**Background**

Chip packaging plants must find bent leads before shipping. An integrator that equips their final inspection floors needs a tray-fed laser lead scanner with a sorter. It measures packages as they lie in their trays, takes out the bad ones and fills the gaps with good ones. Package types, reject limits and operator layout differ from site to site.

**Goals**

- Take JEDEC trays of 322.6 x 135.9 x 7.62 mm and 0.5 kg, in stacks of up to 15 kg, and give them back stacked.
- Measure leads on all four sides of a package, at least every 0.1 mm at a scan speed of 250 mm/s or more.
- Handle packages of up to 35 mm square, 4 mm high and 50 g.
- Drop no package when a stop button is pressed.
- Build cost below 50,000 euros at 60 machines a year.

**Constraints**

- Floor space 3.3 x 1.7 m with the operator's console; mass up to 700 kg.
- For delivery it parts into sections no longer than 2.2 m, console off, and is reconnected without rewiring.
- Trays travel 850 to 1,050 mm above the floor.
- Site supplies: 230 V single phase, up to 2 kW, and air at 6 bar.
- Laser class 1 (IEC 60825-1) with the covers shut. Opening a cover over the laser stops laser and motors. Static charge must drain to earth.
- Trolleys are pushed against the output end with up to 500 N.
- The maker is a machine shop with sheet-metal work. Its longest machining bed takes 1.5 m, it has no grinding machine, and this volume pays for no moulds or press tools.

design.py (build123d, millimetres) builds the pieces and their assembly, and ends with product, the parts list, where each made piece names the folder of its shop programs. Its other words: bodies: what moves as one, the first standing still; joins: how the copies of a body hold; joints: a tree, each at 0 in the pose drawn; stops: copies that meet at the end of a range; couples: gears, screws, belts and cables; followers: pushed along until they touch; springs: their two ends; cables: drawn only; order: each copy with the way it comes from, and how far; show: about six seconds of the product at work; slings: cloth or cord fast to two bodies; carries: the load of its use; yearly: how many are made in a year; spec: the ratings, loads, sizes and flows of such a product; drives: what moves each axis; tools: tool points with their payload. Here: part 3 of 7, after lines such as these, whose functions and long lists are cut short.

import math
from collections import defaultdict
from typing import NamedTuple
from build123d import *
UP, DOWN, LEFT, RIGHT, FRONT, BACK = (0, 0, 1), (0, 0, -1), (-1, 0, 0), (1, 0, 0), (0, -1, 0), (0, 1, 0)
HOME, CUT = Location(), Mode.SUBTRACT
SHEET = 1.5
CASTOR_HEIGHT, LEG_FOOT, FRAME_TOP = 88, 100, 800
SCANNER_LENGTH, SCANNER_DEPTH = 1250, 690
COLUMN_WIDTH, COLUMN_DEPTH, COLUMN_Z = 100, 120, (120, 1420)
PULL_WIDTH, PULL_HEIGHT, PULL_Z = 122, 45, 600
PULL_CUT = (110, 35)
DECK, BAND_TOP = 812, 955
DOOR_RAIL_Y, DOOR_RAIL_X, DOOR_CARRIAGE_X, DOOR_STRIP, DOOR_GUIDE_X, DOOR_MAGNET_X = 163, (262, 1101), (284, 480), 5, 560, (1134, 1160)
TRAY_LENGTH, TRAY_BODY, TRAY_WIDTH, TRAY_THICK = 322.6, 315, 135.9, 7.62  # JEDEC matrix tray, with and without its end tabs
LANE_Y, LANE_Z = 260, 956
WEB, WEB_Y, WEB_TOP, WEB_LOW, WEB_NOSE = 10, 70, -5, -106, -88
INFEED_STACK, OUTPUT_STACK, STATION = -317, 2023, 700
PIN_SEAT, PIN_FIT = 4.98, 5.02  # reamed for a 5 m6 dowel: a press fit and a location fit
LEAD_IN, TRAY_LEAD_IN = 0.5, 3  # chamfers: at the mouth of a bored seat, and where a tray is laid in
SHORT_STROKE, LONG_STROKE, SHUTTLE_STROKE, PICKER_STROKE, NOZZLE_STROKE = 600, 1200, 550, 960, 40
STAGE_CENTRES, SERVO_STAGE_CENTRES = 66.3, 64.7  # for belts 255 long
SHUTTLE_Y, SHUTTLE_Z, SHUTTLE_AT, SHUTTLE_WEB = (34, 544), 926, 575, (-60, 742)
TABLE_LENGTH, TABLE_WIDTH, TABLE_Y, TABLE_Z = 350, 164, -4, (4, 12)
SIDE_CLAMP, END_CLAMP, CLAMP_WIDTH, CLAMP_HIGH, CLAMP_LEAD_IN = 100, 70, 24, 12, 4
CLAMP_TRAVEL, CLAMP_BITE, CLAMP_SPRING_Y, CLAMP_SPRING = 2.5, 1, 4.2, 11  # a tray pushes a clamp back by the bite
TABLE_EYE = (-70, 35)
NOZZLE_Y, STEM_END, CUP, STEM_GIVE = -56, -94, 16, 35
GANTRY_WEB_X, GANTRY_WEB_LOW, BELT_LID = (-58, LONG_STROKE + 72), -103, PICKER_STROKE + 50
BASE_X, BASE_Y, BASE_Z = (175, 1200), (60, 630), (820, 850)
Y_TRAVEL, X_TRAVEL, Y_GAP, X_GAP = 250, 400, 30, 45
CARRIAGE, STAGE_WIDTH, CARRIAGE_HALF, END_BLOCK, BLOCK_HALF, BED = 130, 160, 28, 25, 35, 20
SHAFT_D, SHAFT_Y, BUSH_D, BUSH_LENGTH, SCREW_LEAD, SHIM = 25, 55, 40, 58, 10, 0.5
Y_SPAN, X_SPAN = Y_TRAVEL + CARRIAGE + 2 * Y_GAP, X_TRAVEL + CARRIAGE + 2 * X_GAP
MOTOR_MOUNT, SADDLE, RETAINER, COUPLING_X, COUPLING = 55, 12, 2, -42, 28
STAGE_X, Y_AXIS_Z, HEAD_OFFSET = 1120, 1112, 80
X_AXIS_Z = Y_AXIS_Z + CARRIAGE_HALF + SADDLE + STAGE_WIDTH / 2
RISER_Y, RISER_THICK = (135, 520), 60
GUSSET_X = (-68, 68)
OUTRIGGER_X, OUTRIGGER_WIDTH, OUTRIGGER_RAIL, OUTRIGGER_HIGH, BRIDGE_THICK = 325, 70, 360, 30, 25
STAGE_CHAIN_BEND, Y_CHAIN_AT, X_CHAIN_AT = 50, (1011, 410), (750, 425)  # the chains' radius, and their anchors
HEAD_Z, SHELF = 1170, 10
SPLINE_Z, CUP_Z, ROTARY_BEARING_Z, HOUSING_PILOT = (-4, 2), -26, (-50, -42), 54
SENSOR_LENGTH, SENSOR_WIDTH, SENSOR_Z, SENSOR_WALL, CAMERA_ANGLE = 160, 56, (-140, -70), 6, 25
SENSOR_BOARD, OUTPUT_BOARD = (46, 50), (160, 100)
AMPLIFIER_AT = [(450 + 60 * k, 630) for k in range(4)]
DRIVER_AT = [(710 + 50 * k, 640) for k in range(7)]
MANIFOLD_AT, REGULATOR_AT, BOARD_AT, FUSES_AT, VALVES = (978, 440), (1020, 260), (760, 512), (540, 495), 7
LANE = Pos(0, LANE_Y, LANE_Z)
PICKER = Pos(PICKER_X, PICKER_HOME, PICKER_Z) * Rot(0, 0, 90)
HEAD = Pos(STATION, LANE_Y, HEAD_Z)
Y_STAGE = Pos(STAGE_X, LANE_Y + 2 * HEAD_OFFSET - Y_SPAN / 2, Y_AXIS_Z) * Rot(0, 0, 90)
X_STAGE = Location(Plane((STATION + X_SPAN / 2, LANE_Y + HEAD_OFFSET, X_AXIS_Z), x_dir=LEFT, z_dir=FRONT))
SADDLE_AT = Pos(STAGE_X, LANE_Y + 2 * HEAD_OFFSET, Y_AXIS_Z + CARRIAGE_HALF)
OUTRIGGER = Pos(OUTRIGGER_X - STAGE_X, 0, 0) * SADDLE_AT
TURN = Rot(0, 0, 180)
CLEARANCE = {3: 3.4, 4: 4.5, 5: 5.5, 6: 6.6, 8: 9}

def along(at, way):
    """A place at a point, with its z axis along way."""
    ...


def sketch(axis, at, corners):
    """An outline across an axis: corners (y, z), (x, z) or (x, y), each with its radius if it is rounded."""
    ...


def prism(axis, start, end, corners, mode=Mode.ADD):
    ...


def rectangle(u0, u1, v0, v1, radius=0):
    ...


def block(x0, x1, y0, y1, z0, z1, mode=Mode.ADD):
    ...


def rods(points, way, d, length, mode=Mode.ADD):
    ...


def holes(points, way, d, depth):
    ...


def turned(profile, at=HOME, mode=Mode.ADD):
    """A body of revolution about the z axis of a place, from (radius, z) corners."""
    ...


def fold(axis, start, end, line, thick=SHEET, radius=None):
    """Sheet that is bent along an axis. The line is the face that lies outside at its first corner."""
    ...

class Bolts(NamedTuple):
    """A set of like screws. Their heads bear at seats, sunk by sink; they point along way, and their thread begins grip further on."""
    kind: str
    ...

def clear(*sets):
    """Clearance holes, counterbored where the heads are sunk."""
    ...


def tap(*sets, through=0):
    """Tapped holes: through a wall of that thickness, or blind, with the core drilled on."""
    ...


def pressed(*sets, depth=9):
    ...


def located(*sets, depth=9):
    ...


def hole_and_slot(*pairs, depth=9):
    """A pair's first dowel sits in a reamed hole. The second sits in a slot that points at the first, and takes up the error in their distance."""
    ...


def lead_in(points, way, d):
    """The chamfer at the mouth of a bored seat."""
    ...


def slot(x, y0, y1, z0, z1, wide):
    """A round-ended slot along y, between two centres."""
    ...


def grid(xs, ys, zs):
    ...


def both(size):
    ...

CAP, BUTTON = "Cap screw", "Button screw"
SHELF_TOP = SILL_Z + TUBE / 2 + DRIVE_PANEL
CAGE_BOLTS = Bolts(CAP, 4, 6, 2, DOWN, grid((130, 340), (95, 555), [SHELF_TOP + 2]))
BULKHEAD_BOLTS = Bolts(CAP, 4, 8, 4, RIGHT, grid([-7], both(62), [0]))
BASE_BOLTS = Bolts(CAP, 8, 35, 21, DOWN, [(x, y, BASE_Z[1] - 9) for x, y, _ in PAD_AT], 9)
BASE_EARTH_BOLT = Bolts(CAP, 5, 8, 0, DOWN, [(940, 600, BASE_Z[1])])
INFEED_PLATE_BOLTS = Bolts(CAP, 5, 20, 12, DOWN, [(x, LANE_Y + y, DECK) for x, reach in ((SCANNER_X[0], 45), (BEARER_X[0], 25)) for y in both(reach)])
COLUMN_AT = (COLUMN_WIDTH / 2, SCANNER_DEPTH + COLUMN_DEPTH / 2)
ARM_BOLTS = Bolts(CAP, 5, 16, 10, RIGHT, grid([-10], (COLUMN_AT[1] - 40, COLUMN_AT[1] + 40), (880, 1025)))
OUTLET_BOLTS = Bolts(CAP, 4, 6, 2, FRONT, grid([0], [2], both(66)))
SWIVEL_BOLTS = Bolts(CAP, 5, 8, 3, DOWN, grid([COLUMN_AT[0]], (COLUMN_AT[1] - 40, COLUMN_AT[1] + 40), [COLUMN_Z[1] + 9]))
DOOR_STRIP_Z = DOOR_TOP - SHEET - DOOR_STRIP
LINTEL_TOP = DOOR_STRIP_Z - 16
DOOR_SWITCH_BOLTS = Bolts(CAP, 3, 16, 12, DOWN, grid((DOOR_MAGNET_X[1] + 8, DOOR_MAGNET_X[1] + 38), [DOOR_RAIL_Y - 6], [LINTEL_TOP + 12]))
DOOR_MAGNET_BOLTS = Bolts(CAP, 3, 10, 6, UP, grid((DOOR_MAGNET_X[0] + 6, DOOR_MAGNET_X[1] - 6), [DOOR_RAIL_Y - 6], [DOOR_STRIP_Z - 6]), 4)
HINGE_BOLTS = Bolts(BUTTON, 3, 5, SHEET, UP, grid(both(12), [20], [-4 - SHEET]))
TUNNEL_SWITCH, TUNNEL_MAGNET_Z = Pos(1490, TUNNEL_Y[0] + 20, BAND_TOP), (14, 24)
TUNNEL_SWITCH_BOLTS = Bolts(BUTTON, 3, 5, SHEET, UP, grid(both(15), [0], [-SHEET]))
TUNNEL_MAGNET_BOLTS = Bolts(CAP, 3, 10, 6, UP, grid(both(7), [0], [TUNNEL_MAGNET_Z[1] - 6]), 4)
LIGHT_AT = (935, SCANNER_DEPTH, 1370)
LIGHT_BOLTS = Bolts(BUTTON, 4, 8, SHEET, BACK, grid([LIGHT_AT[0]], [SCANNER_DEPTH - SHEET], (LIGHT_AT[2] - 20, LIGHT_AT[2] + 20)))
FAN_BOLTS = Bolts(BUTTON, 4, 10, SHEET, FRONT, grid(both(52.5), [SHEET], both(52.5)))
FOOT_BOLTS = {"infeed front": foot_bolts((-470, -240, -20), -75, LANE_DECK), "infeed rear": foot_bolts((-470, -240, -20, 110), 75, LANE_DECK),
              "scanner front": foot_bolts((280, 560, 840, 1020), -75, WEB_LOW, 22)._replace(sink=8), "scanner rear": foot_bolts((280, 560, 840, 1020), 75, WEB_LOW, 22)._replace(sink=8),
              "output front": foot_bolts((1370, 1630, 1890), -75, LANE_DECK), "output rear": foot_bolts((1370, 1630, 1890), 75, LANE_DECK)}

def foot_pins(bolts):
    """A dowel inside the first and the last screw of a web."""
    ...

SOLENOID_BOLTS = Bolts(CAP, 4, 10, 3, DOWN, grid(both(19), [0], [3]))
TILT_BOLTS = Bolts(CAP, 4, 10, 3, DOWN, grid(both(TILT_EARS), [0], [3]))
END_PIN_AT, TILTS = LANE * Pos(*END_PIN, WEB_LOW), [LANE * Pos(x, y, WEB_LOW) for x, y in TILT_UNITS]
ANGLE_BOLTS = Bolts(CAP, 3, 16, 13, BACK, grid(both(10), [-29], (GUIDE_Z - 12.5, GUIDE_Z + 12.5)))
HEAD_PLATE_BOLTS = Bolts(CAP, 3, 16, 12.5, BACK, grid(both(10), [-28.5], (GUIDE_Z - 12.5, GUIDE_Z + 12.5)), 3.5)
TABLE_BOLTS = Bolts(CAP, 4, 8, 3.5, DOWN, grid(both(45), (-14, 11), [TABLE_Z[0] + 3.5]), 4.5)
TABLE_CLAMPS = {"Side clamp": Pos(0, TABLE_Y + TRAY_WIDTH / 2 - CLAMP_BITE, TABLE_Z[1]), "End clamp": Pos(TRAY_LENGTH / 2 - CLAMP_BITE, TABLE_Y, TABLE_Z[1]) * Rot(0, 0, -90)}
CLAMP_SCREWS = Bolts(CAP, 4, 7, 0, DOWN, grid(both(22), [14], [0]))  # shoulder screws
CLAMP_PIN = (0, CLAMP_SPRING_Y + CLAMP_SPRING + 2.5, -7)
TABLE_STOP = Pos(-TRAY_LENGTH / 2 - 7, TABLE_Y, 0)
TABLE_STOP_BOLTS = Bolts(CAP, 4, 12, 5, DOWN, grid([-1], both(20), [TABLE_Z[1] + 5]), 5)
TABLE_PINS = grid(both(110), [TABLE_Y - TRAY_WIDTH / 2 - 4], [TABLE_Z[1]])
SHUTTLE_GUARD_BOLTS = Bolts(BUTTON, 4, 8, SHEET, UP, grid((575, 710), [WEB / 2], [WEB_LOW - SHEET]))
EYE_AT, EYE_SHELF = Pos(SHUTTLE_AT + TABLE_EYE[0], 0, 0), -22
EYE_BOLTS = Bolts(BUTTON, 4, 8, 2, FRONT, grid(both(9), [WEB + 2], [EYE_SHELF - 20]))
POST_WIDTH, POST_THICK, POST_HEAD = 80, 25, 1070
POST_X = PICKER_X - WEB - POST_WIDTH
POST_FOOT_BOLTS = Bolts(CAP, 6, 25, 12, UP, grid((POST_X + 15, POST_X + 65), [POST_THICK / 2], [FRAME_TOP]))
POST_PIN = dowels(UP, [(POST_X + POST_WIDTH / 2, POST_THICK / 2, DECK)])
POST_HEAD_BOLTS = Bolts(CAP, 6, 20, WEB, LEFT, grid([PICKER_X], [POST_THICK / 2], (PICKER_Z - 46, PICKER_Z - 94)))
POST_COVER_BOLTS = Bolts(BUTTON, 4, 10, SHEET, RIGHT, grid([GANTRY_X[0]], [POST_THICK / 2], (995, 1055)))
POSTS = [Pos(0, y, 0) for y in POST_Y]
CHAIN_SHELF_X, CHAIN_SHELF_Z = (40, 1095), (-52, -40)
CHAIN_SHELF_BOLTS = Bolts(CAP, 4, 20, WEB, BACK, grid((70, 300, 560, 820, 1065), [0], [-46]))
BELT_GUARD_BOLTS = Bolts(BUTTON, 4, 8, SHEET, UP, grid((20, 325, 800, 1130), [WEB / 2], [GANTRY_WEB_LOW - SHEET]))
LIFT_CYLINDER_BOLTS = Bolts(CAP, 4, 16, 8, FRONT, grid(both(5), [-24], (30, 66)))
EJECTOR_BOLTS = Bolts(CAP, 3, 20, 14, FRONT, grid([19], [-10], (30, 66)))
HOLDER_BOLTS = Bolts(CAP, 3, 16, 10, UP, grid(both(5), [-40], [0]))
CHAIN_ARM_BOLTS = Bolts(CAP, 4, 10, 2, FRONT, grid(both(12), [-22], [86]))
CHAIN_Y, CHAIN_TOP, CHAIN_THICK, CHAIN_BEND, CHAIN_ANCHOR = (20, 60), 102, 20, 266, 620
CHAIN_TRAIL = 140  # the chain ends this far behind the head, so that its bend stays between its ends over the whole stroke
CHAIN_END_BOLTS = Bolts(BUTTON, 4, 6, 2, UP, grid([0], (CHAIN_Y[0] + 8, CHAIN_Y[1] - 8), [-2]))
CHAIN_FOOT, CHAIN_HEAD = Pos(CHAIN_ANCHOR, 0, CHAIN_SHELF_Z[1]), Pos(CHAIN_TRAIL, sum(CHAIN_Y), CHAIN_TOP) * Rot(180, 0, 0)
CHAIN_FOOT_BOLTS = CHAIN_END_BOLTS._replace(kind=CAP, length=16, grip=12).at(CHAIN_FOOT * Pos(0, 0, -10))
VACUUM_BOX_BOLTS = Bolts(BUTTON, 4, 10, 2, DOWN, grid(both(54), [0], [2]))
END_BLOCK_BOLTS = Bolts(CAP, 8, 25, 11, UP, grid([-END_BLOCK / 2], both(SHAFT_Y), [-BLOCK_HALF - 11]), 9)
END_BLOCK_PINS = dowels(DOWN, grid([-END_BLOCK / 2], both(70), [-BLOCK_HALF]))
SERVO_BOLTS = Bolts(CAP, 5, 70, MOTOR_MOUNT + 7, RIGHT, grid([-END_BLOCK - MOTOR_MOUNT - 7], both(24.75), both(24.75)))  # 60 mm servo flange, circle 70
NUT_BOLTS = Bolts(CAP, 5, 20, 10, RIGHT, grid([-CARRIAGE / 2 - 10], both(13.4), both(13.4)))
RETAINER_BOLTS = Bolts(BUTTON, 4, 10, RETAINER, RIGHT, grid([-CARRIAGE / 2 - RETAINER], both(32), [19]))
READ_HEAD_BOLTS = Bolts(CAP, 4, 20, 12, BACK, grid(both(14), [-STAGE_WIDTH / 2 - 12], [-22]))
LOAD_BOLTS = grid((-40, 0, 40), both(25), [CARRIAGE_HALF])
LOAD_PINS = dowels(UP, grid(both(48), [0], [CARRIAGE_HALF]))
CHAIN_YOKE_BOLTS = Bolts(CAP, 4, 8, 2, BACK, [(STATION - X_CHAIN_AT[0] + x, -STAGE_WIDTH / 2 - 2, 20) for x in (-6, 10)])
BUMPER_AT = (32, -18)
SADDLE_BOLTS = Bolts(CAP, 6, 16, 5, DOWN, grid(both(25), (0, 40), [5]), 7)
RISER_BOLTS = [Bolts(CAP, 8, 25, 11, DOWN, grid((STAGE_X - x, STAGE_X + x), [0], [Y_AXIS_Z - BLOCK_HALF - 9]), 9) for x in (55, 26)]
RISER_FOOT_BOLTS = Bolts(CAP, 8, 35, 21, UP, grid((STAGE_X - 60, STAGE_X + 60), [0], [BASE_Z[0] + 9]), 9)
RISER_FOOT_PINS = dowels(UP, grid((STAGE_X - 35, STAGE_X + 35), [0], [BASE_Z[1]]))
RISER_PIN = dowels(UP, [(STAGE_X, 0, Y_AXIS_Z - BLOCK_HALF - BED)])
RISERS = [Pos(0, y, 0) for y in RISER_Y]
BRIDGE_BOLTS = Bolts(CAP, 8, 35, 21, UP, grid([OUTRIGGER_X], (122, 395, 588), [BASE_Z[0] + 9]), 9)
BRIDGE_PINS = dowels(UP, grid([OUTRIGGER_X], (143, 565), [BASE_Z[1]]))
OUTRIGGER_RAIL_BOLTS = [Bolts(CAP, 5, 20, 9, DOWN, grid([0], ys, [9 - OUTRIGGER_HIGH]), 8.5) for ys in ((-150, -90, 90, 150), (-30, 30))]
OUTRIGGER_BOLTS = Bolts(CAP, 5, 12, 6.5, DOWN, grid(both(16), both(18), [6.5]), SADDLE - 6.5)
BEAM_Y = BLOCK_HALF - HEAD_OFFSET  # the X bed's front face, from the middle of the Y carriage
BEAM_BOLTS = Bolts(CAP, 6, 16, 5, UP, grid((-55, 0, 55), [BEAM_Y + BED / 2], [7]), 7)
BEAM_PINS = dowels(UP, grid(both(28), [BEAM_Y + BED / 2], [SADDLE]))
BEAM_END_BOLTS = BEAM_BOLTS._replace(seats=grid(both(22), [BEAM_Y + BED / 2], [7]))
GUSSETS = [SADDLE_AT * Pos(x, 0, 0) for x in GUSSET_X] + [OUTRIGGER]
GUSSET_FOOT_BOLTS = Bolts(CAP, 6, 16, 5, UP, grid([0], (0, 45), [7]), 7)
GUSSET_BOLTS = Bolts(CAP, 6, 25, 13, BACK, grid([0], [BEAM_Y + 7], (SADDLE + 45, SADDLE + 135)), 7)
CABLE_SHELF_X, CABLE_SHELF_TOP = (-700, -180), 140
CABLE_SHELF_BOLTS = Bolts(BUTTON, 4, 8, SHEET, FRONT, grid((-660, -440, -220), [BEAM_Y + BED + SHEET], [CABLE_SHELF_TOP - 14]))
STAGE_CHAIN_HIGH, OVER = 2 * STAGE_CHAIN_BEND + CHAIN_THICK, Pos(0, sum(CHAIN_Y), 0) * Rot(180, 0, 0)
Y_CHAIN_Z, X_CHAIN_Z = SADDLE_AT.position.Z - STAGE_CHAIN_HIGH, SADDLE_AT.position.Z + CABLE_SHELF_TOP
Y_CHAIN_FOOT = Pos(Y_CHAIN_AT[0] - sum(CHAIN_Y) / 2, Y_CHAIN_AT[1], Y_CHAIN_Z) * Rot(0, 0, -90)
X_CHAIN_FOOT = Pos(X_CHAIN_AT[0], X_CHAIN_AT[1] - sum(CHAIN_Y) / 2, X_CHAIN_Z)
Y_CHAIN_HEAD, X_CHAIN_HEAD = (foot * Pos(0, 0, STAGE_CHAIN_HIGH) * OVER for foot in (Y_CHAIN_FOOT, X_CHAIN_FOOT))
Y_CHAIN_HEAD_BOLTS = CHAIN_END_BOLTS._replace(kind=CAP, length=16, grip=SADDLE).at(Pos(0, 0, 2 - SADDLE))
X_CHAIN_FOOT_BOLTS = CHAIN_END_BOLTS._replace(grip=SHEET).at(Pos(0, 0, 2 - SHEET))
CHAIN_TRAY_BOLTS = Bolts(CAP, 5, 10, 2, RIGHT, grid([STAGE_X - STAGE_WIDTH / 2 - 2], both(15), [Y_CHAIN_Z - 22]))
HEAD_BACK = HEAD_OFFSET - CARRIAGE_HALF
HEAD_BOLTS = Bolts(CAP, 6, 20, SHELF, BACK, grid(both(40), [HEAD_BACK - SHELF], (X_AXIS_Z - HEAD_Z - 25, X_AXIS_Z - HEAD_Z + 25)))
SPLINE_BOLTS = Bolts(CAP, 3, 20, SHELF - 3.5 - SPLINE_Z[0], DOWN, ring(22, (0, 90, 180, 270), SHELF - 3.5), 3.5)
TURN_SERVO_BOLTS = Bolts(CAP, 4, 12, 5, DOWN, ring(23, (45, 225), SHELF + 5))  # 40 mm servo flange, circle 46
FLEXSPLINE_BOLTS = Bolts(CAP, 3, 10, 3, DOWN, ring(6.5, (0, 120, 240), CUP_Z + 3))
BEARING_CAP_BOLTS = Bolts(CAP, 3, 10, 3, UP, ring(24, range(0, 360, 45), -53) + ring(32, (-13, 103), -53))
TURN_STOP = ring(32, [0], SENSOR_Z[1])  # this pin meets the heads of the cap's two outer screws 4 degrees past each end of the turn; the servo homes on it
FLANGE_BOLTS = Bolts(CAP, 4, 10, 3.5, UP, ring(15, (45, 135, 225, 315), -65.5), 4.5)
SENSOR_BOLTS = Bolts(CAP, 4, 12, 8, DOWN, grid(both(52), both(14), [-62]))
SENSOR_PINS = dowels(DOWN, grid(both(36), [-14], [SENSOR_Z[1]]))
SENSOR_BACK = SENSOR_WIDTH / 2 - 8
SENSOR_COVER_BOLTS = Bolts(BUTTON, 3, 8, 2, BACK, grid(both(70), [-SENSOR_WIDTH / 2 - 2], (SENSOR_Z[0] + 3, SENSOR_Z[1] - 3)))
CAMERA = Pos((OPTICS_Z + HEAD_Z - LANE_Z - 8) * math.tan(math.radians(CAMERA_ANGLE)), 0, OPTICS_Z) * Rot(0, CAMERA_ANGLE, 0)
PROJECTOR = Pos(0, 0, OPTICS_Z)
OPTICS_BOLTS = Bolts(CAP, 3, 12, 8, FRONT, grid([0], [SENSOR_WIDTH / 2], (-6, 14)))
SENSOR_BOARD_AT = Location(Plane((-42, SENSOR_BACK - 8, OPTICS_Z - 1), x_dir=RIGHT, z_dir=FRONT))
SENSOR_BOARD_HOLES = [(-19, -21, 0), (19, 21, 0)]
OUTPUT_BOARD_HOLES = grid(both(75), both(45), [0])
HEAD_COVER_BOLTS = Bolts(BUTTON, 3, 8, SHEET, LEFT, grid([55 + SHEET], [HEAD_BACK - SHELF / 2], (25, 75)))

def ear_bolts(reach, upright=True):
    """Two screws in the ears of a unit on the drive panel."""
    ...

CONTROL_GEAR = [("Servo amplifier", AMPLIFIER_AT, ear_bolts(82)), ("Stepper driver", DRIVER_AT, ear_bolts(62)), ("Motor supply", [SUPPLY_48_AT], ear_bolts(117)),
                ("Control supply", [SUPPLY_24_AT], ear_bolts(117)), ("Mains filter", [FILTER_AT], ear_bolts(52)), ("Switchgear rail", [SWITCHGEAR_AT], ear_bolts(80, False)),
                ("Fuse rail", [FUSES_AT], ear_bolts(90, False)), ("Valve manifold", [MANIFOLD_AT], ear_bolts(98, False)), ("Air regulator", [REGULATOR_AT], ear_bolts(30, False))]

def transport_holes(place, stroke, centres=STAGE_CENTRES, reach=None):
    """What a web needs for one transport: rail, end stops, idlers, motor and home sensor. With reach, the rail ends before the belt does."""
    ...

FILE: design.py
def make_shuttle_guard():  # round the belts where they overhang the deck; the table's angle runs into the slit in its lid
    low, face, top, end, lid = WEB_LOW - SHEET, -47, -38, SHUTTLE_WEB[1] - 1, SHORT_STROKE + 31
    with BuildPart() as guard:
        fold("x", 552, end - 6, [(WEB, low), (face, low), (face, top), (-35, top)])
        prism("z", top - SHEET, top, [(lid + 40, -35), (end - 6, -35), (end - 6, -1), (lid, -1), (lid, -21), (lid + 40, -21)])
        fold("z", low + 5, top - 5, [(end - 20, face), (end, face), (end, -1)])
        clear(SHUTTLE_GUARD_BOLTS)
    return guard.part


def make_sensor_bracket():
    with BuildPart() as bracket:
        fold("x", -16, 16, [(WEB, EYE_SHELF - 28), (WEB, EYE_SHELF), (TABLE_EYE[1] + 11, EYE_SHELF)], 2)
        holes([(0, TABLE_EYE[1], EYE_SHELF)], DOWN, 8.2, 2)
        clear(EYE_BOLTS)
    return bracket.part


def make_table_angle():
    top = TABLE_Z[0]
    with BuildPart() as angle:
        prism("x", -60, 60, [(-29, top - 50), (-24, top - 50), (-24, top - 5), (21, top - 5), (21, top), (-29, top)])
        clear(ANGLE_BOLTS)
        tap(TABLE_BOLTS, through=5)
    return angle.part


def make_shuttle_table():
    end, near, far = TABLE_LENGTH / 2, TABLE_Y - TABLE_WIDTH / 2, TABLE_Y + TABLE_WIDTH / 2
    end_lug, side_lug = TRAY_LENGTH / 2 + CLAMP_WIDTH - 2, TABLE_Y + TRAY_WIDTH / 2 + CLAMP_WIDTH - 2  # under the clamps' screws
    with BuildPart() as table:
        prism("z", *TABLE_Z, [(-end, near, 4), (end, near, 4), (end, TABLE_Y - 45, 8), (end_lug, TABLE_Y - 33), (end_lug, TABLE_Y + 33), (end, TABLE_Y + 45, 8), (end, far, 4),
                              (45, far, 8), (33, side_lug), (-33, side_lug), (-45, far, 8), (-end, far, 4)])
        clear(TABLE_BOLTS)
        tap(TABLE_STOP_BOLTS.at(TABLE_STOP), *[CLAMP_SCREWS.at(place) for place in TABLE_CLAMPS.values()], through=8)
        holes(TABLE_PINS + [(place * Pos(*CLAMP_PIN[:2], 0)).position for place in TABLE_CLAMPS.values()], DOWN, PIN_SEAT, 8)
        holes([(*TABLE_EYE, TABLE_Z[1])], DOWN, 11, 8)  # the tray sensor looks through it
    return table.part

def make_tray_clamp(length):
    """A jaw that slides on two shoulder screws. A tray that is pressed down its lead-in pushes it back, and it holds the tray to the pins or the stop with 15 N."""
    with BuildPart() as jaw:
        block(*both(length / 2), 0, CLAMP_WIDTH, 0, CLAMP_HIGH)
        chamfer(jaw.edges().group_by(Axis.Z)[-1].sort_by(Axis.Y)[0], CLAMP_LEAD_IN)
        for x, y, _ in CLAMP_SCREWS.seats:
            slot(x, y - CLAMP_TRAVEL, y, 0, CLAMP_HIGH, 5.1)
            slot(x, y - CLAMP_TRAVEL, y, 6.9, CLAMP_HIGH, 10)
        slot(0, CLAMP_SPRING_Y + 1, CLAMP_PIN[1] + 0.3, 0, 5.5, 5.4)  # for the spring and its pin
    return jaw.part


def make_side_clamp():
    return make_tray_clamp(SIDE_CLAMP)


def make_end_clamp():
    return make_tray_clamp(END_CLAMP)


def make_clamp_spring():  # 0.7 wire, 13.5 long when free
    return make_ring(3.6, 5, CLAMP_SPRING)


def make_table_stop():
    with BuildPart() as stop:
        block(-7, 7, -35, 35, TABLE_Z[1], TABLE_Z[1] + 10)
        chamfer(stop.edges().group_by(Axis.Z)[-1].sort_by(Axis.X)[-1], TRAY_LEAD_IN)
        clear(TABLE_STOP_BOLTS)
    return stop.part


# ---------------------------------------------------------------- picker

def make_gantry_post():
    with BuildPart() as post:
        block(POST_X, POST_X + POST_WIDTH, 0, POST_THICK, DECK, POST_HEAD)
        tap(POST_FOOT_BOLTS, POST_HEAD_BOLTS, POST_COVER_BOLTS)
        located(POST_PIN)
    return post.part


def make_gantry_web():
    with BuildPart() as plate:
        block(*GANTRY_WEB_X, 0, WEB, GANTRY_WEB_LOW, WEB_TOP)
        transport_holes(HOME, LONG_STROKE, SERVO_STAGE_CENTRES, PICKER_STROKE)
        tap(BELT_GUARD_BOLTS)
        clear(CHAIN_SHELF_BOLTS, *[POST_HEAD_BOLTS.at(PICKER.inverse() * place) for place in POSTS])
    return plate.part


def make_belt_guard():  # under and before the picker's belts, and over them behind the stroke's end
    low, face = GANTRY_WEB_LOW - SHEET, -47
    with BuildPart() as guard:
        fold("x", *GANTRY_WEB_X, [(WEB, low), (face, low), (face, -44)])
        fold("x", BELT_LID, GANTRY_WEB_X[1], [(face, -44), (face, -32), (-4, -32)])
        clear(BELT_GUARD_BOLTS)
    return guard.part


def make_chain_shelf():
    with BuildPart() as shelf:
        block(*CHAIN_SHELF_X, WEB, WEB + 60, *CHAIN_SHELF_Z)
        tap(CHAIN_SHELF_BOLTS)
        clear(CHAIN_FOOT_BOLTS)
    return shelf.part


def make_head_plate():
    with BuildPart() as plate:
        block(-25, 25, -32, -24, -42, 96)
        clear(HEAD_PLATE_BOLTS, LIFT_CYLINDER_BOLTS)
        tap(EJECTOR_BOLTS, CHAIN_ARM_BOLTS, through=8)
    return plate.part


def make_chain_arm():
    end, far = CHAIN_TRAIL + 12, CHAIN_Y[1] + 2
    with BuildPart() as arm:
        fold("x", -22, 22, [(-24, 77), (-24, CHAIN_TOP + 2), (far, CHAIN_TOP + 2)], 2)
        prism("z", CHAIN_TOP, CHAIN_TOP + 2, [(22, -12), (end, CHAIN_Y[0] - 2, 4), (end, far, 4), (22, far)])
        clear(CHAIN_ARM_BOLTS, CHAIN_END_BOLTS.at(CHAIN_HEAD))
    return arm.part


def make_nozzle_holder():
    with BuildPart() as holder:
        block(-18, 18, NOZZLE_Y - 8, -34, 0, 10)
        clear(HOLDER_BOLTS)
        holes([(0, NOZZLE_Y, 0)], UP, 10, 10)  # M10 x 1
    return holder.part


# ---------------------------------------------------------------- scanner

def stage_sensors(span, gap):
    """Limit, home and limit sensor, along a bed."""
    return (gap + 6, gap + 46, span - gap - 6)


def far_end(span):
    return Pos(span, 0, 0) * TURN


BASE_PORTS = [(1000, 560), (1010, 110), (STATION, LANE_Y + 30), (Y_CHAIN_AT[0], Y_CHAIN_AT[1] - 38)]  # cable ways


def make_base_plate():
    with BuildPart() as plate:
        block(*BASE_X, *BASE_Y, *BASE_Z)
        clear(BASE_BOLTS, FOOT_BOLTS["scanner front"].at(LANE), FOOT_BOLTS["scanner rear"].at(LANE), BRIDGE_BOLTS, *[RISER_FOOT_BOLTS.at(place) for place in RISERS])
        tap(BASE_EARTH_BOLT, SOLENOID_BOLTS.at(END_PIN_AT), *[TILT_BOLTS.at(place) for place in TILTS])
        pressed(BRIDGE_PINS, *[RISER_FOOT_PINS.at(place) for place in RISERS], *[foot_pins(FOOT_BOLTS[name]).at(LANE) for name in ("scanner front", "scanner rear")])
        holes([(x, y, BASE_Z[1]) for x, y, _ in INFEED_PLATE_BOLTS.seats if x > BASE_X[0]], DOWN, 14, BASE_Z[1] - BASE_Z[0])  # to the infeed's screws
        holes([(x, y, BASE_Z[1]) for x, y in BASE_PORTS], DOWN, 50, BASE_Z[1] - BASE_Z[0])
    return plate.part


def make_riser():
    with BuildPart() as riser:
        block(STAGE_X - STAGE_WIDTH / 2, STAGE_X + STAGE_WIDTH / 2, *both(RISER_THICK / 2), BASE_Z[1], Y_AXIS_Z - BLOCK_HALF - BED)
        tap(*RISER_BOLTS, RISER_FOOT_BOLTS, CHAIN_TRAY_BOLTS)
        pressed(RISER_PIN)
        located(RISER_FOOT_PINS)
    return riser.part


def make_outrigger_bridge():
    low, top = BASE_Z[1], OUTRIGGER.position.Z - OUTRIGGER_HIGH
    with BuildPart() as bridge:
        prism("x", OUTRIGGER_X - BRIDGE_THICK / 2, OUTRIGGER_X + BRIDGE_THICK / 2,
              [(105, low), (LANE_Y - 105, low), (LANE_Y - 105, 1000, 20), (LANE_Y + 105, 1000, 20), (LANE_Y + 105, low), (425, low), (425, 1040, 20), (550, 1040, 20), (550, low),
               (610, low), (610, top), (230, top), (105, 1030)])
        tap(BRIDGE_BOLTS, *[bolts.at(OUTRIGGER) for bolts in OUTRIGGER_RAIL_BOLTS])
        hole_and_slot(BRIDGE_PINS)
    return bridge.part


def bed(start, end, span, gap):
    """Its edge is finished for the scale."""
    block(start, end, *both(STAGE_WIDTH / 2), -BLOCK_HALF - BED, -BLOCK_HALF)
    clear(END_BLOCK_BOLTS, END_BLOCK_BOLTS.at(far_end(span)))
    located(END_BLOCK_PINS, END_BLOCK_PINS.at(far_end(span)), depth=BED)
    holes(grid(stage_sensors(span, gap), [0], [-BLOCK_HALF]), DOWN, 8, BED)


def make_y_bed():
    with BuildPart() as plate:
        bed(-110, Y_SPAN + END_BLOCK, Y_SPAN, Y_GAP)
        located(*[RISER_PIN.at(Y_STAGE.inverse() * place) for place in RISERS], depth=BED)
        clear(*[bolts.at(Y_STAGE.inverse() * place) for bolts, place in zip(RISER_BOLTS, RISERS)])
    return plate.part


def make_x_bed():
    here, origin = X_STAGE.inverse(), X_STAGE.position.X
    with BuildPart() as plate:
        bed(origin - STAGE_X - STAGE_WIDTH / 2, origin - OUTRIGGER_X + OUTRIGGER_WIDTH / 2, X_SPAN, X_GAP)
        tap(BEAM_BOLTS.at(here * SADDLE_AT), BEAM_END_BOLTS.at(here * OUTRIGGER), CABLE_SHELF_BOLTS.at(here * SADDLE_AT))
        located(BEAM_PINS.at(here * SADDLE_AT))
        clear(*[GUSSET_BOLTS.at(here * place) for place in GUSSETS])
    return plate.part


def end_block():
    block(-END_BLOCK, 0, *both(STAGE_WIDTH / 2), *both(BLOCK_HALF))
    holes(grid([0], both(SHAFT_Y), [0]), LEFT, SHAFT_D, END_BLOCK)
    holes(grid([-END_BLOCK / 2], both(SHAFT_Y), [BLOCK_HALF]), DOWN, 6, BLOCK_HALF)  # set screws
    for x, way in ((0, LEFT), (-END_BLOCK, RIGHT)):
        lead_in(grid([x], both(SHAFT_Y), [0]), way, SHAFT_D)
    tap(END_BLOCK_BOLTS, Bolts(CAP, 4, 8, 0, LEFT, [(0, *BUMPER_AT)]))
    pressed(END_BLOCK_PINS)


def make_motor_end_block():
    with BuildPart() as body:
        end_block()
        holes([(0, 0, 0)], LEFT, 24, END_BLOCK)
        holes([(-END_BLOCK, 0, 0)], RIGHT, 28, 16 + SHIM)  # two 7001 bearings, and a shim that is picked so that the mount nips them
        lead_in([(-END_BLOCK, 0, 0)], RIGHT, 28)
        tap(SERVO_BOLTS)
    return body.part


def make_far_end_block():
    with BuildPart() as body:
        end_block()
        holes([(0, 0, 0)], LEFT, 26, END_BLOCK)  # the 6000 bearing floats in it
        lead_in([(-END_BLOCK, 0, 0)], RIGHT, 26)
    return body.part


def make_motor_mount():
    start, end = -END_BLOCK - MOTOR_MOUNT, -END_BLOCK
    with BuildPart() as mount:
        block(start, end, *both(32.5), *both(32.5))
        holes([(end, 0, 0)], LEFT, 24, MOTOR_MOUNT)  # its lip holds the bearings' outer rings
        holes([(start, 0, 0)], RIGHT, 36, MOTOR_MOUNT - 5)
        holes([(start, 0, 0)], RIGHT, 50, 4)  # the servo's pilot
        lead_in([(start, 0, 0)], RIGHT, 50)
        holes([(COUPLING_X - COUPLING / 2, 0, 32.5)], DOWN, 32, 32.5)  # a key reaches the screws of both the coupling's hubs
        clear(SERVO_BOLTS)
    return mount.part


def make_stage_carriage():
    half = CARRIAGE / 2
    with BuildPart() as carriage:
        block(-half, half, *both(STAGE_WIDTH / 2), *both(CARRIAGE_HALF))
        holes(grid([-half], both(SHAFT_Y), [0]), RIGHT, BUSH_D, CARRIAGE)  # two bushes and a spacer, between the retainers
        holes([(-half, 0, 0)], RIGHT, 20, CARRIAGE)
        holes([(-half, 0, 0)], RIGHT, 28, 48)  # ball nut
        lead_in([(-half, 0, 0)], RIGHT, 28)
        for x, way in ((-half, RIGHT), (half, LEFT)):
            lead_in(grid([x], both(SHAFT_Y), [0]), way, BUSH_D)
        tap(NUT_BOLTS, RETAINER_BOLTS, RETAINER_BOLTS.at(TURN), READ_HEAD_BOLTS, CHAIN_YOKE_BOLTS, Bolts(CAP, 6, 11, 0, DOWN, LOAD_BOLTS))
        pressed(LOAD_PINS)
    return carriage.part


BUSH_SPACER = CARRIAGE - 2 * BUSH_LENGTH - 0.1


def make_bush_spacer():
    with BuildPart() as spacer:
        turned([(16, 0), (BUSH_D / 2 - 0.05, 0), (BUSH_D / 2 - 0.05, BUSH_SPACER), (16, BUSH_SPACER)])
    return spacer.part


def make_bush_retainer():
    face = -CARRIAGE / 2
    with BuildPart() as plate:
        prism("x", face - RETAINER, face, rectangle(*both(STAGE_WIDTH / 2), *both(CARRIAGE_HALF), 2))
        prism("x", face - RETAINER, face, rectangle(-25, 25, -21, 21, 6), CUT)
        holes(grid([face], both(SHAFT_Y), [0]), LEFT, 32, RETAINER)
        clear(RETAINER_BOLTS)
    return plate.part


def make_saddle_plate():
    side, end, lug = STAGE_WIDTH / 2, CARRIAGE / 2, Y_CHAIN_AT[0] - 22 - STAGE_X  # the lug carries the Y chain's end
    with BuildPart() as plate:
        prism("z", 0, SADDLE, [(side, -end), (side, end), (-side, end), (-side, 22, 8), (lug, 22, 4), (lug, -22, 4), (-side, -22, 8), (-side, -end)])
        clear(SADDLE_BOLTS, BEAM_BOLTS, Y_CHAIN_HEAD_BOLTS.at(SADDLE_AT.inverse() * Y_CHAIN_HEAD), *[GUSSET_FOOT_BOLTS.at(Pos(x, 0, 0)) for x in GUSSET_X])
        located(LOAD_PINS.at(Rot(0, 0, 90) * Pos(0, 0, -CARRIAGE_HALF)), depth=SADDLE)
        pressed(BEAM_PINS, depth=SADDLE)
    return plate.part


def make_outrigger_plate():  # no dowel: it is tightened where the rail's carriage leads it
    with BuildPart() as plate:
        block(*both(OUTRIGGER_WIDTH / 2), *both(CARRIAGE / 2), 0, SADDLE)
        clear(OUTRIGGER_BOLTS, BEAM_END_BOLTS, GUSSET_FOOT_BOLTS)
    return plate.part


def make_beam_gusset():
    front, top = BEAM_Y + BED, SADDLE + STAGE_WIDTH
    with BuildPart() as gusset:
        prism("x", -6, 6, [(front, SADDLE), (CARRIAGE / 2, SADDLE), (CARRIAGE / 2, SADDLE + 50), (front + 30, top), (front, top)])
        tap(GUSSET_FOOT_BOLTS, GUSSET_BOLTS)
    return gusset.part


def make_cable_shelf():  # on the back of the X bed; the X chain lies on it
    back, (start, end) = BEAM_Y + BED, CABLE_SHELF_X
    with BuildPart() as shelf:
        fold("x", start, end, [(back, CABLE_SHELF_TOP - 24), (back, CABLE_SHELF_TOP), (back + 62, CABLE_SHELF_TOP)])
        clear(CABLE_SHELF_BOLTS, X_CHAIN_FOOT_BOLTS.at(SADDLE_AT.inverse() * X_CHAIN_FOOT))
        holes(grid((end - 130, end - 20), (back + 10, back + 52), [CABLE_SHELF_TOP]), DOWN, 7, SHEET)  # for cable ties
    return shelf.part


def make_chain_tray():  # on the rear riser; the Y chain lies on it
    face, (x, y) = STAGE_X - STAGE_WIDTH / 2, Y_CHAIN_AT
    with BuildPart() as tray:
        fold("y", y - 15, y + 205, [(face, Y_CHAIN_Z - 35), (face, Y_CHAIN_Z), (x - 22, Y_CHAIN_Z)], 2)
        clear(CHAIN_TRAY_BOLTS.at(RISERS[1]), CHAIN_END_BOLTS.at(Y_CHAIN_FOOT))
    return tray.part


def make_chain_yoke():  # from the X carriage to the moving end of its chain
    (x, y), foot, top, front = X_CHAIN_AT, X_AXIS_Z + STAGE_WIDTH / 2, X_CHAIN_Z + STAGE_CHAIN_HIGH, LANE_Y + HEAD_BACK
    with BuildPart() as yoke:
        fold("x", x - 18, x + 14, [(front, foot), (front + 26, foot), (front + 26, top), (y + 22, top)], 2)
        clear(CHAIN_YOKE_BOLTS.at(X_STAGE * Pos(X_SPAN / 2, 0, 0)), CHAIN_END_BOLTS.at(X_CHAIN_HEAD))
    return yoke.part


def make_head_bracket():
    with BuildPart() as bracket:
        prism("x", -55, 55, [(HEAD_BACK - 100, 0), (HEAD_BACK, 0), (HEAD_BACK, 100), (HEAD_BACK - SHELF, 100), (HEAD_BACK - SHELF, SHELF), (HEAD_BACK - 100, SHELF)])
        holes([(0, 0, 0)], UP, 30, SHELF)  # the servo's pilot
        holes([(0, 0, 0)], UP, HOUSING_PILOT, SPLINE_Z[1])  # the housing's, bored with it
        lead_in([(0, 0, 0)], UP, HOUSING_PILOT)
        located(LOAD_PINS.at(HEAD.inverse() * X_STAGE * Pos(X_SPAN / 2, 0, 0)), depth=SHELF)
        clear(HEAD_BOLTS, SPLINE_BOLTS)
        tap(TURN_SERVO_BOLTS, through=SHELF)
        tap(HEAD_COVER_BOLTS, HEAD_COVER_BOLTS._replace(way=RIGHT, seats=[(-x, y, z) for x, y, z in HEAD_COVER_BOLTS.seats]))
    return bracket.part


def make_head_cover():
    side, front = 55 + SHEET, HEAD_BACK - 103
    with BuildPart() as cover:
        fold("z", 0, 100, [(-side, HEAD_BACK), (-side, front), (side, front), (side, HEAD_BACK)])
        holes([(-side, y, z) for _, y, z in HEAD_COVER_BOLTS.seats], RIGHT, CLEARANCE[3], 2 * side)
    return cover.part


def make_rotary_housing():
    """The circular spline stands 0.1 proud of its seat and the bearing 0.08, so that the bracket and the cap clamp them."""
    pilot, top, (seat, _), foot, shoulder = HOUSING_PILOT / 2 - 0.01, SPLINE_Z[1] - 0.1, SPLINE_Z, ROTARY_BEARING_Z[0] + 0.08, ROTARY_BEARING_Z[1]
    with BuildPart() as housing:
        turned([(25, seat), (25, top - 0.3), (25.3, top), (pilot - 0.3, top), (pilot, top - 0.3), (pilot, -0.2), (35.5, -0.2), (36, -0.7), (36, foot + 0.5), (35.5, foot),
                (18.3, foot), (18, foot + 0.3), (18, shoulder), (15.5, shoulder), (15.5, -30), (17, -30), (17, seat)])
        tap(SPLINE_BOLTS, BEARING_CAP_BOLTS)
    return housing.part


def make_rotary_shaft():
    """A spigot at each end centres the flexspline and the sensor's flange. It is 0.05 short, so that the flexspline and the spacer clamp the bearing's inner ring."""
    top = CUP_Z - 0.05
    with BuildPart() as shaft:
        turned([(0, -65), (5.69, -65), (5.99, -64.7), (5.99, -62), (19.5, -62), (20, -61.5), (20, -54.5), (19.5, -54), (12.5, -54), (12.5, ROTARY_BEARING_Z[0]), (10, ROTARY_BEARING_Z[0]),
                (10, top - 0.5), (9.5, top), (3.99, top), (3.99, CUP_Z + 2.2), (3.69, CUP_Z + 2.5), (0, CUP_Z + 2.5)])
        tap(FLEXSPLINE_BOLTS)
        tap(FLANGE_BOLTS, through=8)
    return shaft.part


def make_bearing_spacer():
    with BuildPart() as spacer:
        turned([(10.05, ROTARY_BEARING_Z[1]), (11.5, ROTARY_BEARING_Z[1]), (11.5, CUP_Z), (10.05, CUP_Z)])
    return spacer.part


def make_bearing_cap():
    with BuildPart() as cap:
        turned([(15.5, -53), (36, -53), (36, -50), (15.5, -50)])
        clear(BEARING_CAP_BOLTS)
    return cap.part


def make_sensor_flange():
    with BuildPart() as flange:
        block(-60, 60, -25, 25, SENSOR_Z[1], SENSOR_Z[1] + 8)
        clear(FLANGE_BOLTS, SENSOR_BOLTS)
        holes(TURN_STOP, UP, PIN_SEAT, 8)
        holes([(0, 0, SENSOR_Z[1])], UP, 12, 8)  # for the shaft's spigot
        pressed(SENSOR_PINS, depth=8)
    return flange.part


SENSOR_GLAND = (-SENSOR_LENGTH / 2, -6, SENSOR_Z[1] - 22)


def make_sensor_housing():
    half, (low, high) = SENSOR_LENGTH / 2, SENSOR_Z
    window = (low + HEAD_Z - LANE_Z - 5) * math.tan(math.radians(CAMERA_ANGLE))
    with BuildPart() as housing:
        block(-half, half, *both(SENSOR_WIDTH / 2), low, high)
        prism("y", -SENSOR_WIDTH / 2, SENSOR_BACK, rectangle(SENSOR_WALL - half, half - SENSOR_WALL, low + SENSOR_WALL, high - SENSOR_WALL, 8), CUT)
        holes([(0, 0, low)], UP, 14, SENSOR_WALL)  # the laser's window
        holes([(round(window), 0, low)], UP, 22, SENSOR_WALL)  # the camera's
        holes([SENSOR_GLAND], RIGHT, 12, SENSOR_WALL)  # M12 x 1.5
        clear(OPTICS_BOLTS.at(PROJECTOR), OPTICS_BOLTS.at(CAMERA))
        tap(SENSOR_BOLTS, through=SENSOR_WALL)
        tap(SENSOR_COVER_BOLTS)
        located(SENSOR_PINS, depth=SENSOR_WALL)
        holes([(SENSOR_BOARD_AT * Pos(p)).position for p in SENSOR_BOARD_HOLES], BACK, 3, 16)
    return housing.part


def make_sensor_cover():
    with BuildPart() as cover:
        prism("y", -SENSOR_WIDTH / 2 - 2, -SENSOR_WIDTH / 2, rectangle(-SENSOR_LENGTH / 2, SENSOR_LENGTH / 2, SENSOR_Z[0] - 2, SENSOR_Z[1] + 2, 2))
        clear(SENSOR_COVER_BOLTS)
    return cover.part


def circuit_board(size, points):
    prism("z", 0, 1.6, rectangle(*both(size[0] / 2), *both(size[1] / 2), 2))
    holes(points, UP, 3.2, 1.6)


def make_sensor_board():
    with BuildPart() as board:
        circuit_board(SENSOR_BOARD, SENSOR_BOARD_HOLES)
    return board.part


def make_output_board():
    with BuildPart() as board:
        circuit_board(OUTPUT_BOARD, OUTPUT_BOARD_HOLES)
    return board.part


# ---------------------------------------------------------------- standard parts

def socket(top, d):
    with BuildSketch(Plane.XY.offset(top)) as key:
        RegularPolygon(d / 2, 6, major_radius=False)
    extrude(key.sketch, amount=-d * 0.6, mode=CUT)


def hexagon(z0, z1, flats):
    with BuildSketch(Plane.XY.offset(z0)) as outline:
        RegularPolygon(flats / 2, 6, major_radius=False)
    extrude(outline.sketch, amount=z1 - z0)


def shank(d, length):
    return [(0, -length), (d * 0.39, -length), (d / 2, d * 0.12 - length), (d / 2, 0)]


def make_cap_screw(d, length):
    head = {3: 5.5, 4: 7, 5: 8.5, 6: 10, 8: 13}[d] / 2
    with BuildPart() as screw:
        turned(shank(d, length) + [(head, 0), (head, d * 0.9), (head - d / 10, d), (0, d)])
        socket(d, {3: 2.5, 4: 3, 5: 4, 6: 5, 8: 6}[d])
    return screw.part


def make_button_screw(d, length):
    head = 0.95 * d
    with BuildPart() as screw:
        turned(shank(d, length) + [(head, 0), (head, d * 0.08), (head * 0.9, d * 0.22), (head * 0.41, d * 0.55), (0, d * 0.55)])
        socket(d * 0.55, d * 0.6)
    return screw.part


def make_set_screw(d, length):
    with BuildPart() as screw:
        turned(shank(d, length) + [(0, 0)])
        socket(0, d / 2)
    return screw.part


def make_shoulder_screw(d, length, shoulder, reach, head):
    with BuildPart() as screw:
        turned(shank(d, length) + [(shoulder / 2, 0), (shoulder / 2, reach), (head / 2, reach), (head / 2, reach + 3), (0, reach + 3)])
        socket(reach + 3, 3)
    return screw.part


def make_hanger_pin():  # its cone finds the keyhole
    with BuildPart() as pin:
        turned(shank(5, 6) + [(3, 0), (3, 2.2), (5, 2.2), (5, 3), (2.2, 8), (0, 8)])
        socket(8, 3)
    return pin.part


def make_nest_pin():
    with BuildPart() as pin:
        turned([(0, -7.5), (2.1, -7.5), (2.5, -7), (2.5, 0), (4, 0), (4, 7), (4 - TRAY_LEAD_IN, 12), (0, 12)])
    return pin.part


def make_nut(d, flats, high):
    with BuildPart() as nut:
        hexagon(0, high, flats)
        holes([(0, 0, 0)], UP, d, high)
    return nut.part


def make_clinch_nut():
    with BuildPart() as nut:
        turned([(2.5, -0.9), (3.2, -0.9), (3.2, 0), (4.35, 0), (4.35, 2), (2.5, 2)])
    return nut.part


def make_pin(d, length):
    edge = min(0.1 * d, 0.8)
    with BuildPart() as pin:
        turned([(0, 0), (d / 2 - edge, 0), (d / 2, edge), (d / 2, length - edge), (d / 2 - edge, length), (0, length)])
    return pin.part


def make_standoff():
    with BuildPart() as standoff:
        hexagon(0, 8, 5.5)
        rods([(0, 0, 0)], DOWN, 3, 5)
        holes([(0, 0, 8)], DOWN, 3, 6)
    return standoff.part


def make_ring(bore, outside, wide):
    with BuildPart() as sleeve:
        turned([(bore / 2, 0), (outside / 2, 0), (outside / 2, wide), (bore / 2, wide)])
    return sleeve.part


def make_circlip():
    """DIN 471, sprung into the groove of a 10 mm shaft."""
    with BuildPart() as clip:
        rods([(0, 0.36, 0)], UP, 12.5, 1)
        prism("z", 0, 1, rectangle(-4.2, 4.2, -7.6, -3, 1))
        holes([(0, 0, 0)], UP, 9.6, 1)
        block(-1.2, 1.2, -8, 0, 0, 1, CUT)
        holes(grid(both(2.7), [-6], [0]), UP, 1.5, 1)
    return clip.part


def make_inner_ring(bore, outside, wide):
    return make_ring(bore, bore + 0.32 * (outside - bore), wide)


def make_outer_ring(bore, outside, wide):
    return make_ring(bore + 0.32 * (outside - bore) + 0.1, outside, wide)


# ---------------------------------------------------------------- bought units: cabinet and console

def make_levelling_castor():
    top = CASTOR_HEIGHT
    with BuildPart() as castor:
        turned([(0, 0), (24, 0), (24, 10), (10, 14), (10, 34), (22, 34), (22, 44), (25, 48), (25, top), (6, top), (6, top + 16), (0, top + 16)])
        block(10, 62, -16, 16, 26, 80)
        rods([(52, -12, 29)], BACK, 50, 24)
    return castor.part


def make_recessed_pull():
    (wide, high), barb = (PULL_CUT[0] / 2 - 0.1, PULL_CUT[1] / 2 - 0.1), 0.7
    with BuildPart() as pull:
        prism("z", 0, 2.5, rectangle(*both(PULL_WIDTH / 2), *both(PULL_HEIGHT / 2), 3))
        prism("z", -18, 0, rectangle(*both(wide), *both(high), 1.5))
        for side in (-1, 1):
            prism("x", -15, 15, [(side * high, -SHEET - 0.05), (side * (high + barb), -SHEET - 0.05), (side * high, -7)])
        prism("z", -16.5, 2.5, rectangle(*both(wide - 5), *both(high - 1.5), 2), CUT)
        block(*both(wide - 5), high - 6, high - 1.5, 0, 2.5)  # finger lip
    return pull.part


def make_stop_button():
    with BuildPart() as button:
        turned([(0, -14), (11, -14), (11, 0), (15, 0), (15, 14), (11, 16), (11, 22), (20, 22), (20, 31, 3), (12, 36), (0, 37)])
    return button.part


def make_contact_block():
    with BuildPart() as contacts:
        rods([(0, 0, 0)], DOWN, 30, 14)
        block(-15, 15, -18, 18, -14, -48)
        holes([(0, 0, 0)], DOWN, 22, 14)
    return contacts.part


def make_mains_switch():
    with BuildPart() as switch:
        rods([(0, 0, 0)], DOWN, 22, 14)
        prism("z", 0, 6, rectangle(-32, 32, -32, 32, 4))
        rods([(0, 0, 6)], UP, 50, 10)
        block(-26, 26, -6, 6, 16, 32)
    return switch.part


def make_panel_control(wide, high, proud, radius):
    """A lamp, button or socket on a 16 mm threaded barrel."""
    with BuildPart() as control:
        turned([(0, -26), (6, -26), (6, -14), (8, -14), (8, 0), (0, 0)])
        prism("z", 0, proud * 0.6, rectangle(*both(wide / 2), *both(high / 2), radius))
        prism("z", 0, proud, rectangle(*both(wide / 2 - 2), *both(high / 2 - 2), max(radius - 2, 1)))
    return control.part


def make_panel_socket():
    with BuildPart() as connector:
        hexagon(0, 4, 20)
        rods([(0, 0, -10)], UP, 12, 10)
        rods([(0, 0, 4)], UP, 16, 10)
        holes([(0, 0, 14)], DOWN, 10, 8)
    return connector.part


def make_outlet_strip():  # three IEC 60320 sheet F outlets
    with BuildPart() as strip:
        block(-20, 20, 0, 30, -58, 58)
        block(-8, 8, 0, 2, -73, 73)
        rods([(0, 0, 0)], FRONT, 15.8, 8)  # its cord grip
        for z in (-36, 0, 36):
            prism("y", 14, 30, rectangle(-12.5, 12.5, z - 8.5, z + 8.5, 2), CUT)
            prism("y", 14, 30, rectangle(-11, 11, z - 7, z + 7, 2))
        clear(OUTLET_BOLTS)
    return strip.part


def make_cabinet_fan():
    with BuildPart() as fan:
        prism("y", -25, 0, rectangle(-60, 60, -60, 60, 6))
        holes([(0, 0, 0)], FRONT, 115, 25)
        rods([(0, -2, 0)], FRONT, 44, 21)
        block(-59, 59, -5, -2, -3, 3)
        for k in range(7):
            with Locations(Rot(0, k * 360 / 7, 0) * Pos(37, -14, 0) * Rot(35, 0, 0)):
                Box(36, 1.5, 24)
        tap(FAN_BOLTS, through=25)
    return fan.part


LIGHT_POLE = (LIGHT_AT[0], SCANNER_DEPTH + 25)

def make_stack_light_pole():
    x, y, z = LIGHT_AT
    with BuildPart() as pole:
        block(x - 18, x + 18, y, y + 40, z - 30, z + 30)
        rods([LIGHT_AT], FRONT, 11.8, 3)  # its cable bush
        rods([(*LIGHT_POLE, z)], UP, 14, 1690 - z)
        rods([(*LIGHT_POLE, 1690)], UP, 38, 80)
        tap(LIGHT_BOLTS)
    return pole.part


def make_stack_light_lens():
    with BuildPart() as lens:
        turned([(0, 0), (19, 0), (19, 52), (17, 55), (0, 55)])
    return lens.part


def make_printer():
    with BuildPart() as printer:
        prism("x", -210, 210, [(0, 6), (2, 110, 60), (40, 180, 30), (110, 178, 20), (112, 150), (195, 140, 50), (205, 6)])
        block(-185, 185, 30, 180, 0, 6)
        prism("x", -62, 170, [(10, 20), (-185, 20, 6), (-185, 105, 4), (10, 112)])  # paper trays
        block(-56, 164, -185, -20, 55, 112, CUT)
        block(-56, 164, -185, -20, 27, 44, CUT)
        block(-20, 100, -225, -180, 20, 26)
        block(170, 178, -110, 5, 20, 72)
        for x in both(210):  # the seam between the front and the back of the body
            block(x - 1.5, x + 1.5, 108, 110, 6, 180, CUT)
        rods([(190, 12, 70), (190, 12, 96)], FRONT, 14, 13)  # buttons
    return printer.part


def make_status_sign():
    with BuildPart() as sign:
        prism("x", -112, 112, [(-50, 0), (-4, 118), (4, 118), (50, 0)])
        prism("x", -112, 112, [(-46, 2), (0, 112), (46, 2)], CUT)
        for side in (-1, 1):  # the cards, and the rings that they hang on
            prism("x", -108, 108, [(side * 45, 12), (side * 50, 14), (side * 11, 114), (side * 6, 112)])
        with Locations(*[along((x, 0, 122), RIGHT) for x in both(55)]):
            Torus(19, 1.5)
    return sign.part


CONSOLE, HUB = Pos(-295, 1030, 0) * Rot(0, 0, -33), (-62, COLUMN_AT[1])
MONITOR_Z, KEYBOARD_Y, KEYBOARD_Z = 1090, -235, 985
VIDEO = Pos(*COLUMN_AT, COLUMN_Z[1] + 46) * Rot(0, 0, -25)


def make_monitor_arm():
    reach = Vector(*HUB, 0) - CONSOLE.position
    with BuildPart() as arm:
        block(-10, 0, COLUMN_AT[1] - 52, COLUMN_AT[1] + 52, 865, 1040)
        block(-40, 0, COLUMN_AT[1] - 30, COLUMN_AT[1] + 30, 945, 1000)
        turned([(0, 905), (30, 905), (30, 945), (45, 945), (45, 1000), (52, 1000), (52, 1008), (20, 1008), (20, 1020), (0, 1020)], Pos(*HUB, 0))
        with Locations(Location(Plane(CONSOLE.position, x_dir=reach, z_dir=UP))):
            block(0, reach.length, -22, 22, 905, 940)
        with Locations(CONSOLE):
            rods([(0, 0, 905)], UP, 50, MONITOR_Z - 905)
            block(-140, 140, -130, 150, MONITOR_Z - 6, MONITOR_Z)
            block(-150, 150, -6, 6, KEYBOARD_Z - 10, KEYBOARD_Z)
            for x in both(145):
                block(x - 5, x + 5, KEYBOARD_Y - 105, 0, KEYBOARD_Z - 10, KEYBOARD_Z)
            block(-150, 150, KEYBOARD_Y - 112, KEYBOARD_Y - 102, KEYBOARD_Z - 10, KEYBOARD_Z + 10)
        clear(ARM_BOLTS)
    return arm.part


def picture_tube(wide, low, high, front):
    prism("y", front, front + 8, rectangle(*both(wide / 2), low, high, 12), CUT)


def make_computer_monitor():
    with BuildPart() as monitor:
        rods([(0, 0, 0)], UP, 240, 35)
        prism("y", -150, -70, rectangle(-205, 205, 35, 420, 12))
        loft([sketch("y", -70, rectangle(-195, 195, 35, 410, 12)), sketch("y", 240, rectangle(-130, 130, 35, 320, 30))])
        picture_tube(330, 118, 378, -150)
    return monitor.part


def make_screen(wide, high):
    with BuildPart() as screen:
        prism("y", 3, 8, rectangle(*both(wide / 2 - 0.5), 0.5, high - 0.5, 12))
    return screen.part


def make_keyboard():
    slope = Rot(10, 0, 0)
    with BuildPart() as keyboard:
        prism("x", -235, 235, [(-100, 0), (100, 0), (100, 49, 4), (-100, 14, 4)])
        with Locations(Pos(0, 0, 31) * slope):
            with Locations(*[(19 * k - 213 + 8 * (k > 14) + 8 * (k > 17), 19 * row - 25 + 8 * (row > 4), 2) for k in range(22) for row in range(6)]):
                Box(16, 16, 8)
            with Locations((-70, -68, 0)):
                Cylinder(17, 12)  # trackball
    return keyboard.part


def make_swivel_shelf():
    top = COLUMN_Z[1] + 6
    with BuildPart() as shelf:
        block(10, COLUMN_WIDTH - 10, COLUMN_AT[1] - 52, COLUMN_AT[1] + 52, top, top + 3)
        rods([(*COLUMN_AT, top)], UP, 50, 36)
        with Locations(VIDEO):
            block(-135, 135, -150, 150, -10, 0)
        clear(SWIVEL_BOLTS)
        holes(SWIVEL_BOLTS.points(-25), UP, 12, 20)
    return shelf.part


def make_video_monitor():
    with BuildPart() as monitor:
        prism("y", -170, 150, rectangle(-155, 155, 0, 300, 5))
        picture_tube(260, 70, 280, -170)
        prism("y", -170, -165, rectangle(-142, 142, 12, 46, 2), CUT)  # the strip of controls
        rods(grid((-110, -82, -54, -26), [-165], [29]), FRONT, 14, 16)
        block(105, 127, -172, -165, 23, 35)
    return monitor.part


# ---------------------------------------------------------------- bought units: control gear

def panel_unit(wide, deep, high, bolts, terminals):
    """A case with two ears and a row of plug-in terminals on its front."""
    block(*both(wide / 2), -deep, 0, *both(high / 2))
    (x0, _, z0), (x1, _, z1) = bolts.seats
    block(x0 - 7, x1 + 7, -2, 0, z0 - 7, z1 + 7)
    for k in range(terminals):
        z = high * ((k + 0.5) / terminals - 0.5)
        block(-7, 7, -deep - 10, -deep, z - high / terminals * 0.35, z + high / terminals * 0.35)
    clear(bolts)


GEAR_SIZES = {"Servo amplifier": (42, 130, 150, 3), "Stepper driver": (34, 76, 110, 2), "Motor supply": (50, 115, 215, 2), "Control supply": (50, 115, 215, 2),
              "Mains filter": (52, 45, 85, 2), "Air regulator": (42, 60, 130, 1)}


def make_control_gear(name):
    with BuildPart() as unit:
        wide, deep, high, terminals = GEAR_SIZES[name]
        panel_unit(wide, deep, high, next(bolts for n, _, bolts in CONTROL_GEAR if n == name), terminals)
    return unit.part


def make_switchgear_rail():
    with BuildPart() as rail:
        block(-88, 88, -2, 0, -17.5, 17.5)
        for x0, x1, deep, high in ((-72, -37, 72, 42), (-35, 10, 88, 38), (12, 34, 112, 50), (36, 72, 48, 26)):  # breaker, contactor, safety relay, terminals
            block(x0, x1, -deep, -2, -high, high)
        clear(ear_bolts(80, False))
    return rail.part


def make_fuse_rail():
    with BuildPart() as rail:
        block(-98, 98, -2, 0, -17.5, 17.5)
        for k in range(len(AMPLIFIER_AT) + len(DRIVER_AT) + 1):  # the feed, and a fuse for each drive
            block(13 * k - 77, 13 * k - 66, -60, -2, -30, 30)
        clear(ear_bolts(90, False))
    return rail.part


def make_valve_manifold():
    with BuildPart() as manifold:
        block(-105, 105, -2, 0, -12, 12)
        block(-91, 91, -24, 0, -30, 30)
        for k in range(VALVES):
            block(22 * k - 86, 22 * k - 68, -58, -24, -45, 38)
        clear(ear_bolts(98, False))
    return manifold.part


BULKHEAD = 40


def make_bulkhead():
    """A socket in the plug panel, with its keyed plug."""
    with BuildPart() as connector:
        prism("x", -BULKHEAD, BULKHEAD, rectangle(-52, 52, -18, 18, 3))
        prism("x", -7, -3, rectangle(-68, 68, -22, 22, 3))
        clear(BULKHEAD_BOLTS)
    return connector.part


def make_card_cage():
    with BuildPart() as cage:
        block(120, 350, 84, 566, SHELF_TOP, SHELF_TOP + 2)
        block(120, 350, 105, 545, SHELF_TOP, SHELF_TOP + 266)
        for k in range(10):
            block(114, 120, 118 + 42 * k, 154 + 42 * k, SHELF_TOP + 12, SHELF_TOP + 254)  # the cards' fronts
        clear(CAGE_BOLTS)
    return cage.part


def make_vacuum_controller():
    with BuildPart() as controller:
        block(-60, 60, -15, 15, 0, 2)
        prism("z", 0, 36, rectangle(-47, 47, -62, 62, 3))
        block(-42, 42, -64, -62, 10, 28)
        clear(VACUUM_BOX_BOLTS)
    return controller.part


def make_door_switch():
    with BuildPart() as switch:
        block(DOOR_MAGNET_X[1] + 1, DOOR_MAGNET_X[1] + 45, DOOR_RAIL_Y - 14, DOOR_RAIL_Y + 2, LINTEL_TOP, LINTEL_TOP + 12)
        clear(DOOR_SWITCH_BOLTS)
    return switch.part


def make_door_magnet():
    with BuildPart() as magnet:
        block(*DOOR_MAGNET_X, DOOR_RAIL_Y - 14, DOOR_RAIL_Y + 2, DOOR_STRIP_Z - 10, DOOR_STRIP_Z)
        clear(DOOR_MAGNET_BOLTS)
    return magnet.part


def make_tunnel_switch():
    with BuildPart() as switch:
        block(-22, 22, -8, 8, 0, 12)
        tap(TUNNEL_SWITCH_BOLTS)
    return switch.part


def make_tunnel_magnet():
    with BuildPart() as magnet:
        block(-13, 13, -8, 8, *TUNNEL_MAGNET_Z)
        clear(TUNNEL_MAGNET_BOLTS)
    return magnet.part


def make_earth_stud():
    with BuildPart() as stud:
        turned([(0, 0), (2.75, 0), (2.75, 1), (2, 1), (2, 11.6), (1.6, 12), (0, 12)])
    return stud.part


def make_sensor_gland():
    with BuildPart() as gland:
        hexagon(0, 3.5, 15)
        turned([(0, -8), (6, -8), (6, 5.5), (8.3, 5.5), (8.3, 17), (6, 22), (0, 22)])
        holes([(0, 0, -8)], UP, 6.5, 30)
    return gland.part


def make_fixed_leaf():
    with BuildPart() as leaf:
        block(-22, 22, 4.2, 30, -4, 0)
        for x in (-22, 8):
            block(x, x + 14, 0, 4.2, -4, 0)
            rods([(x, 0, 0)], RIGHT, 8, 14)
        rods([(-22, 0, 0)], RIGHT, 3, 44)
        tap(HINGE_BOLTS, through=4)
    return leaf.part
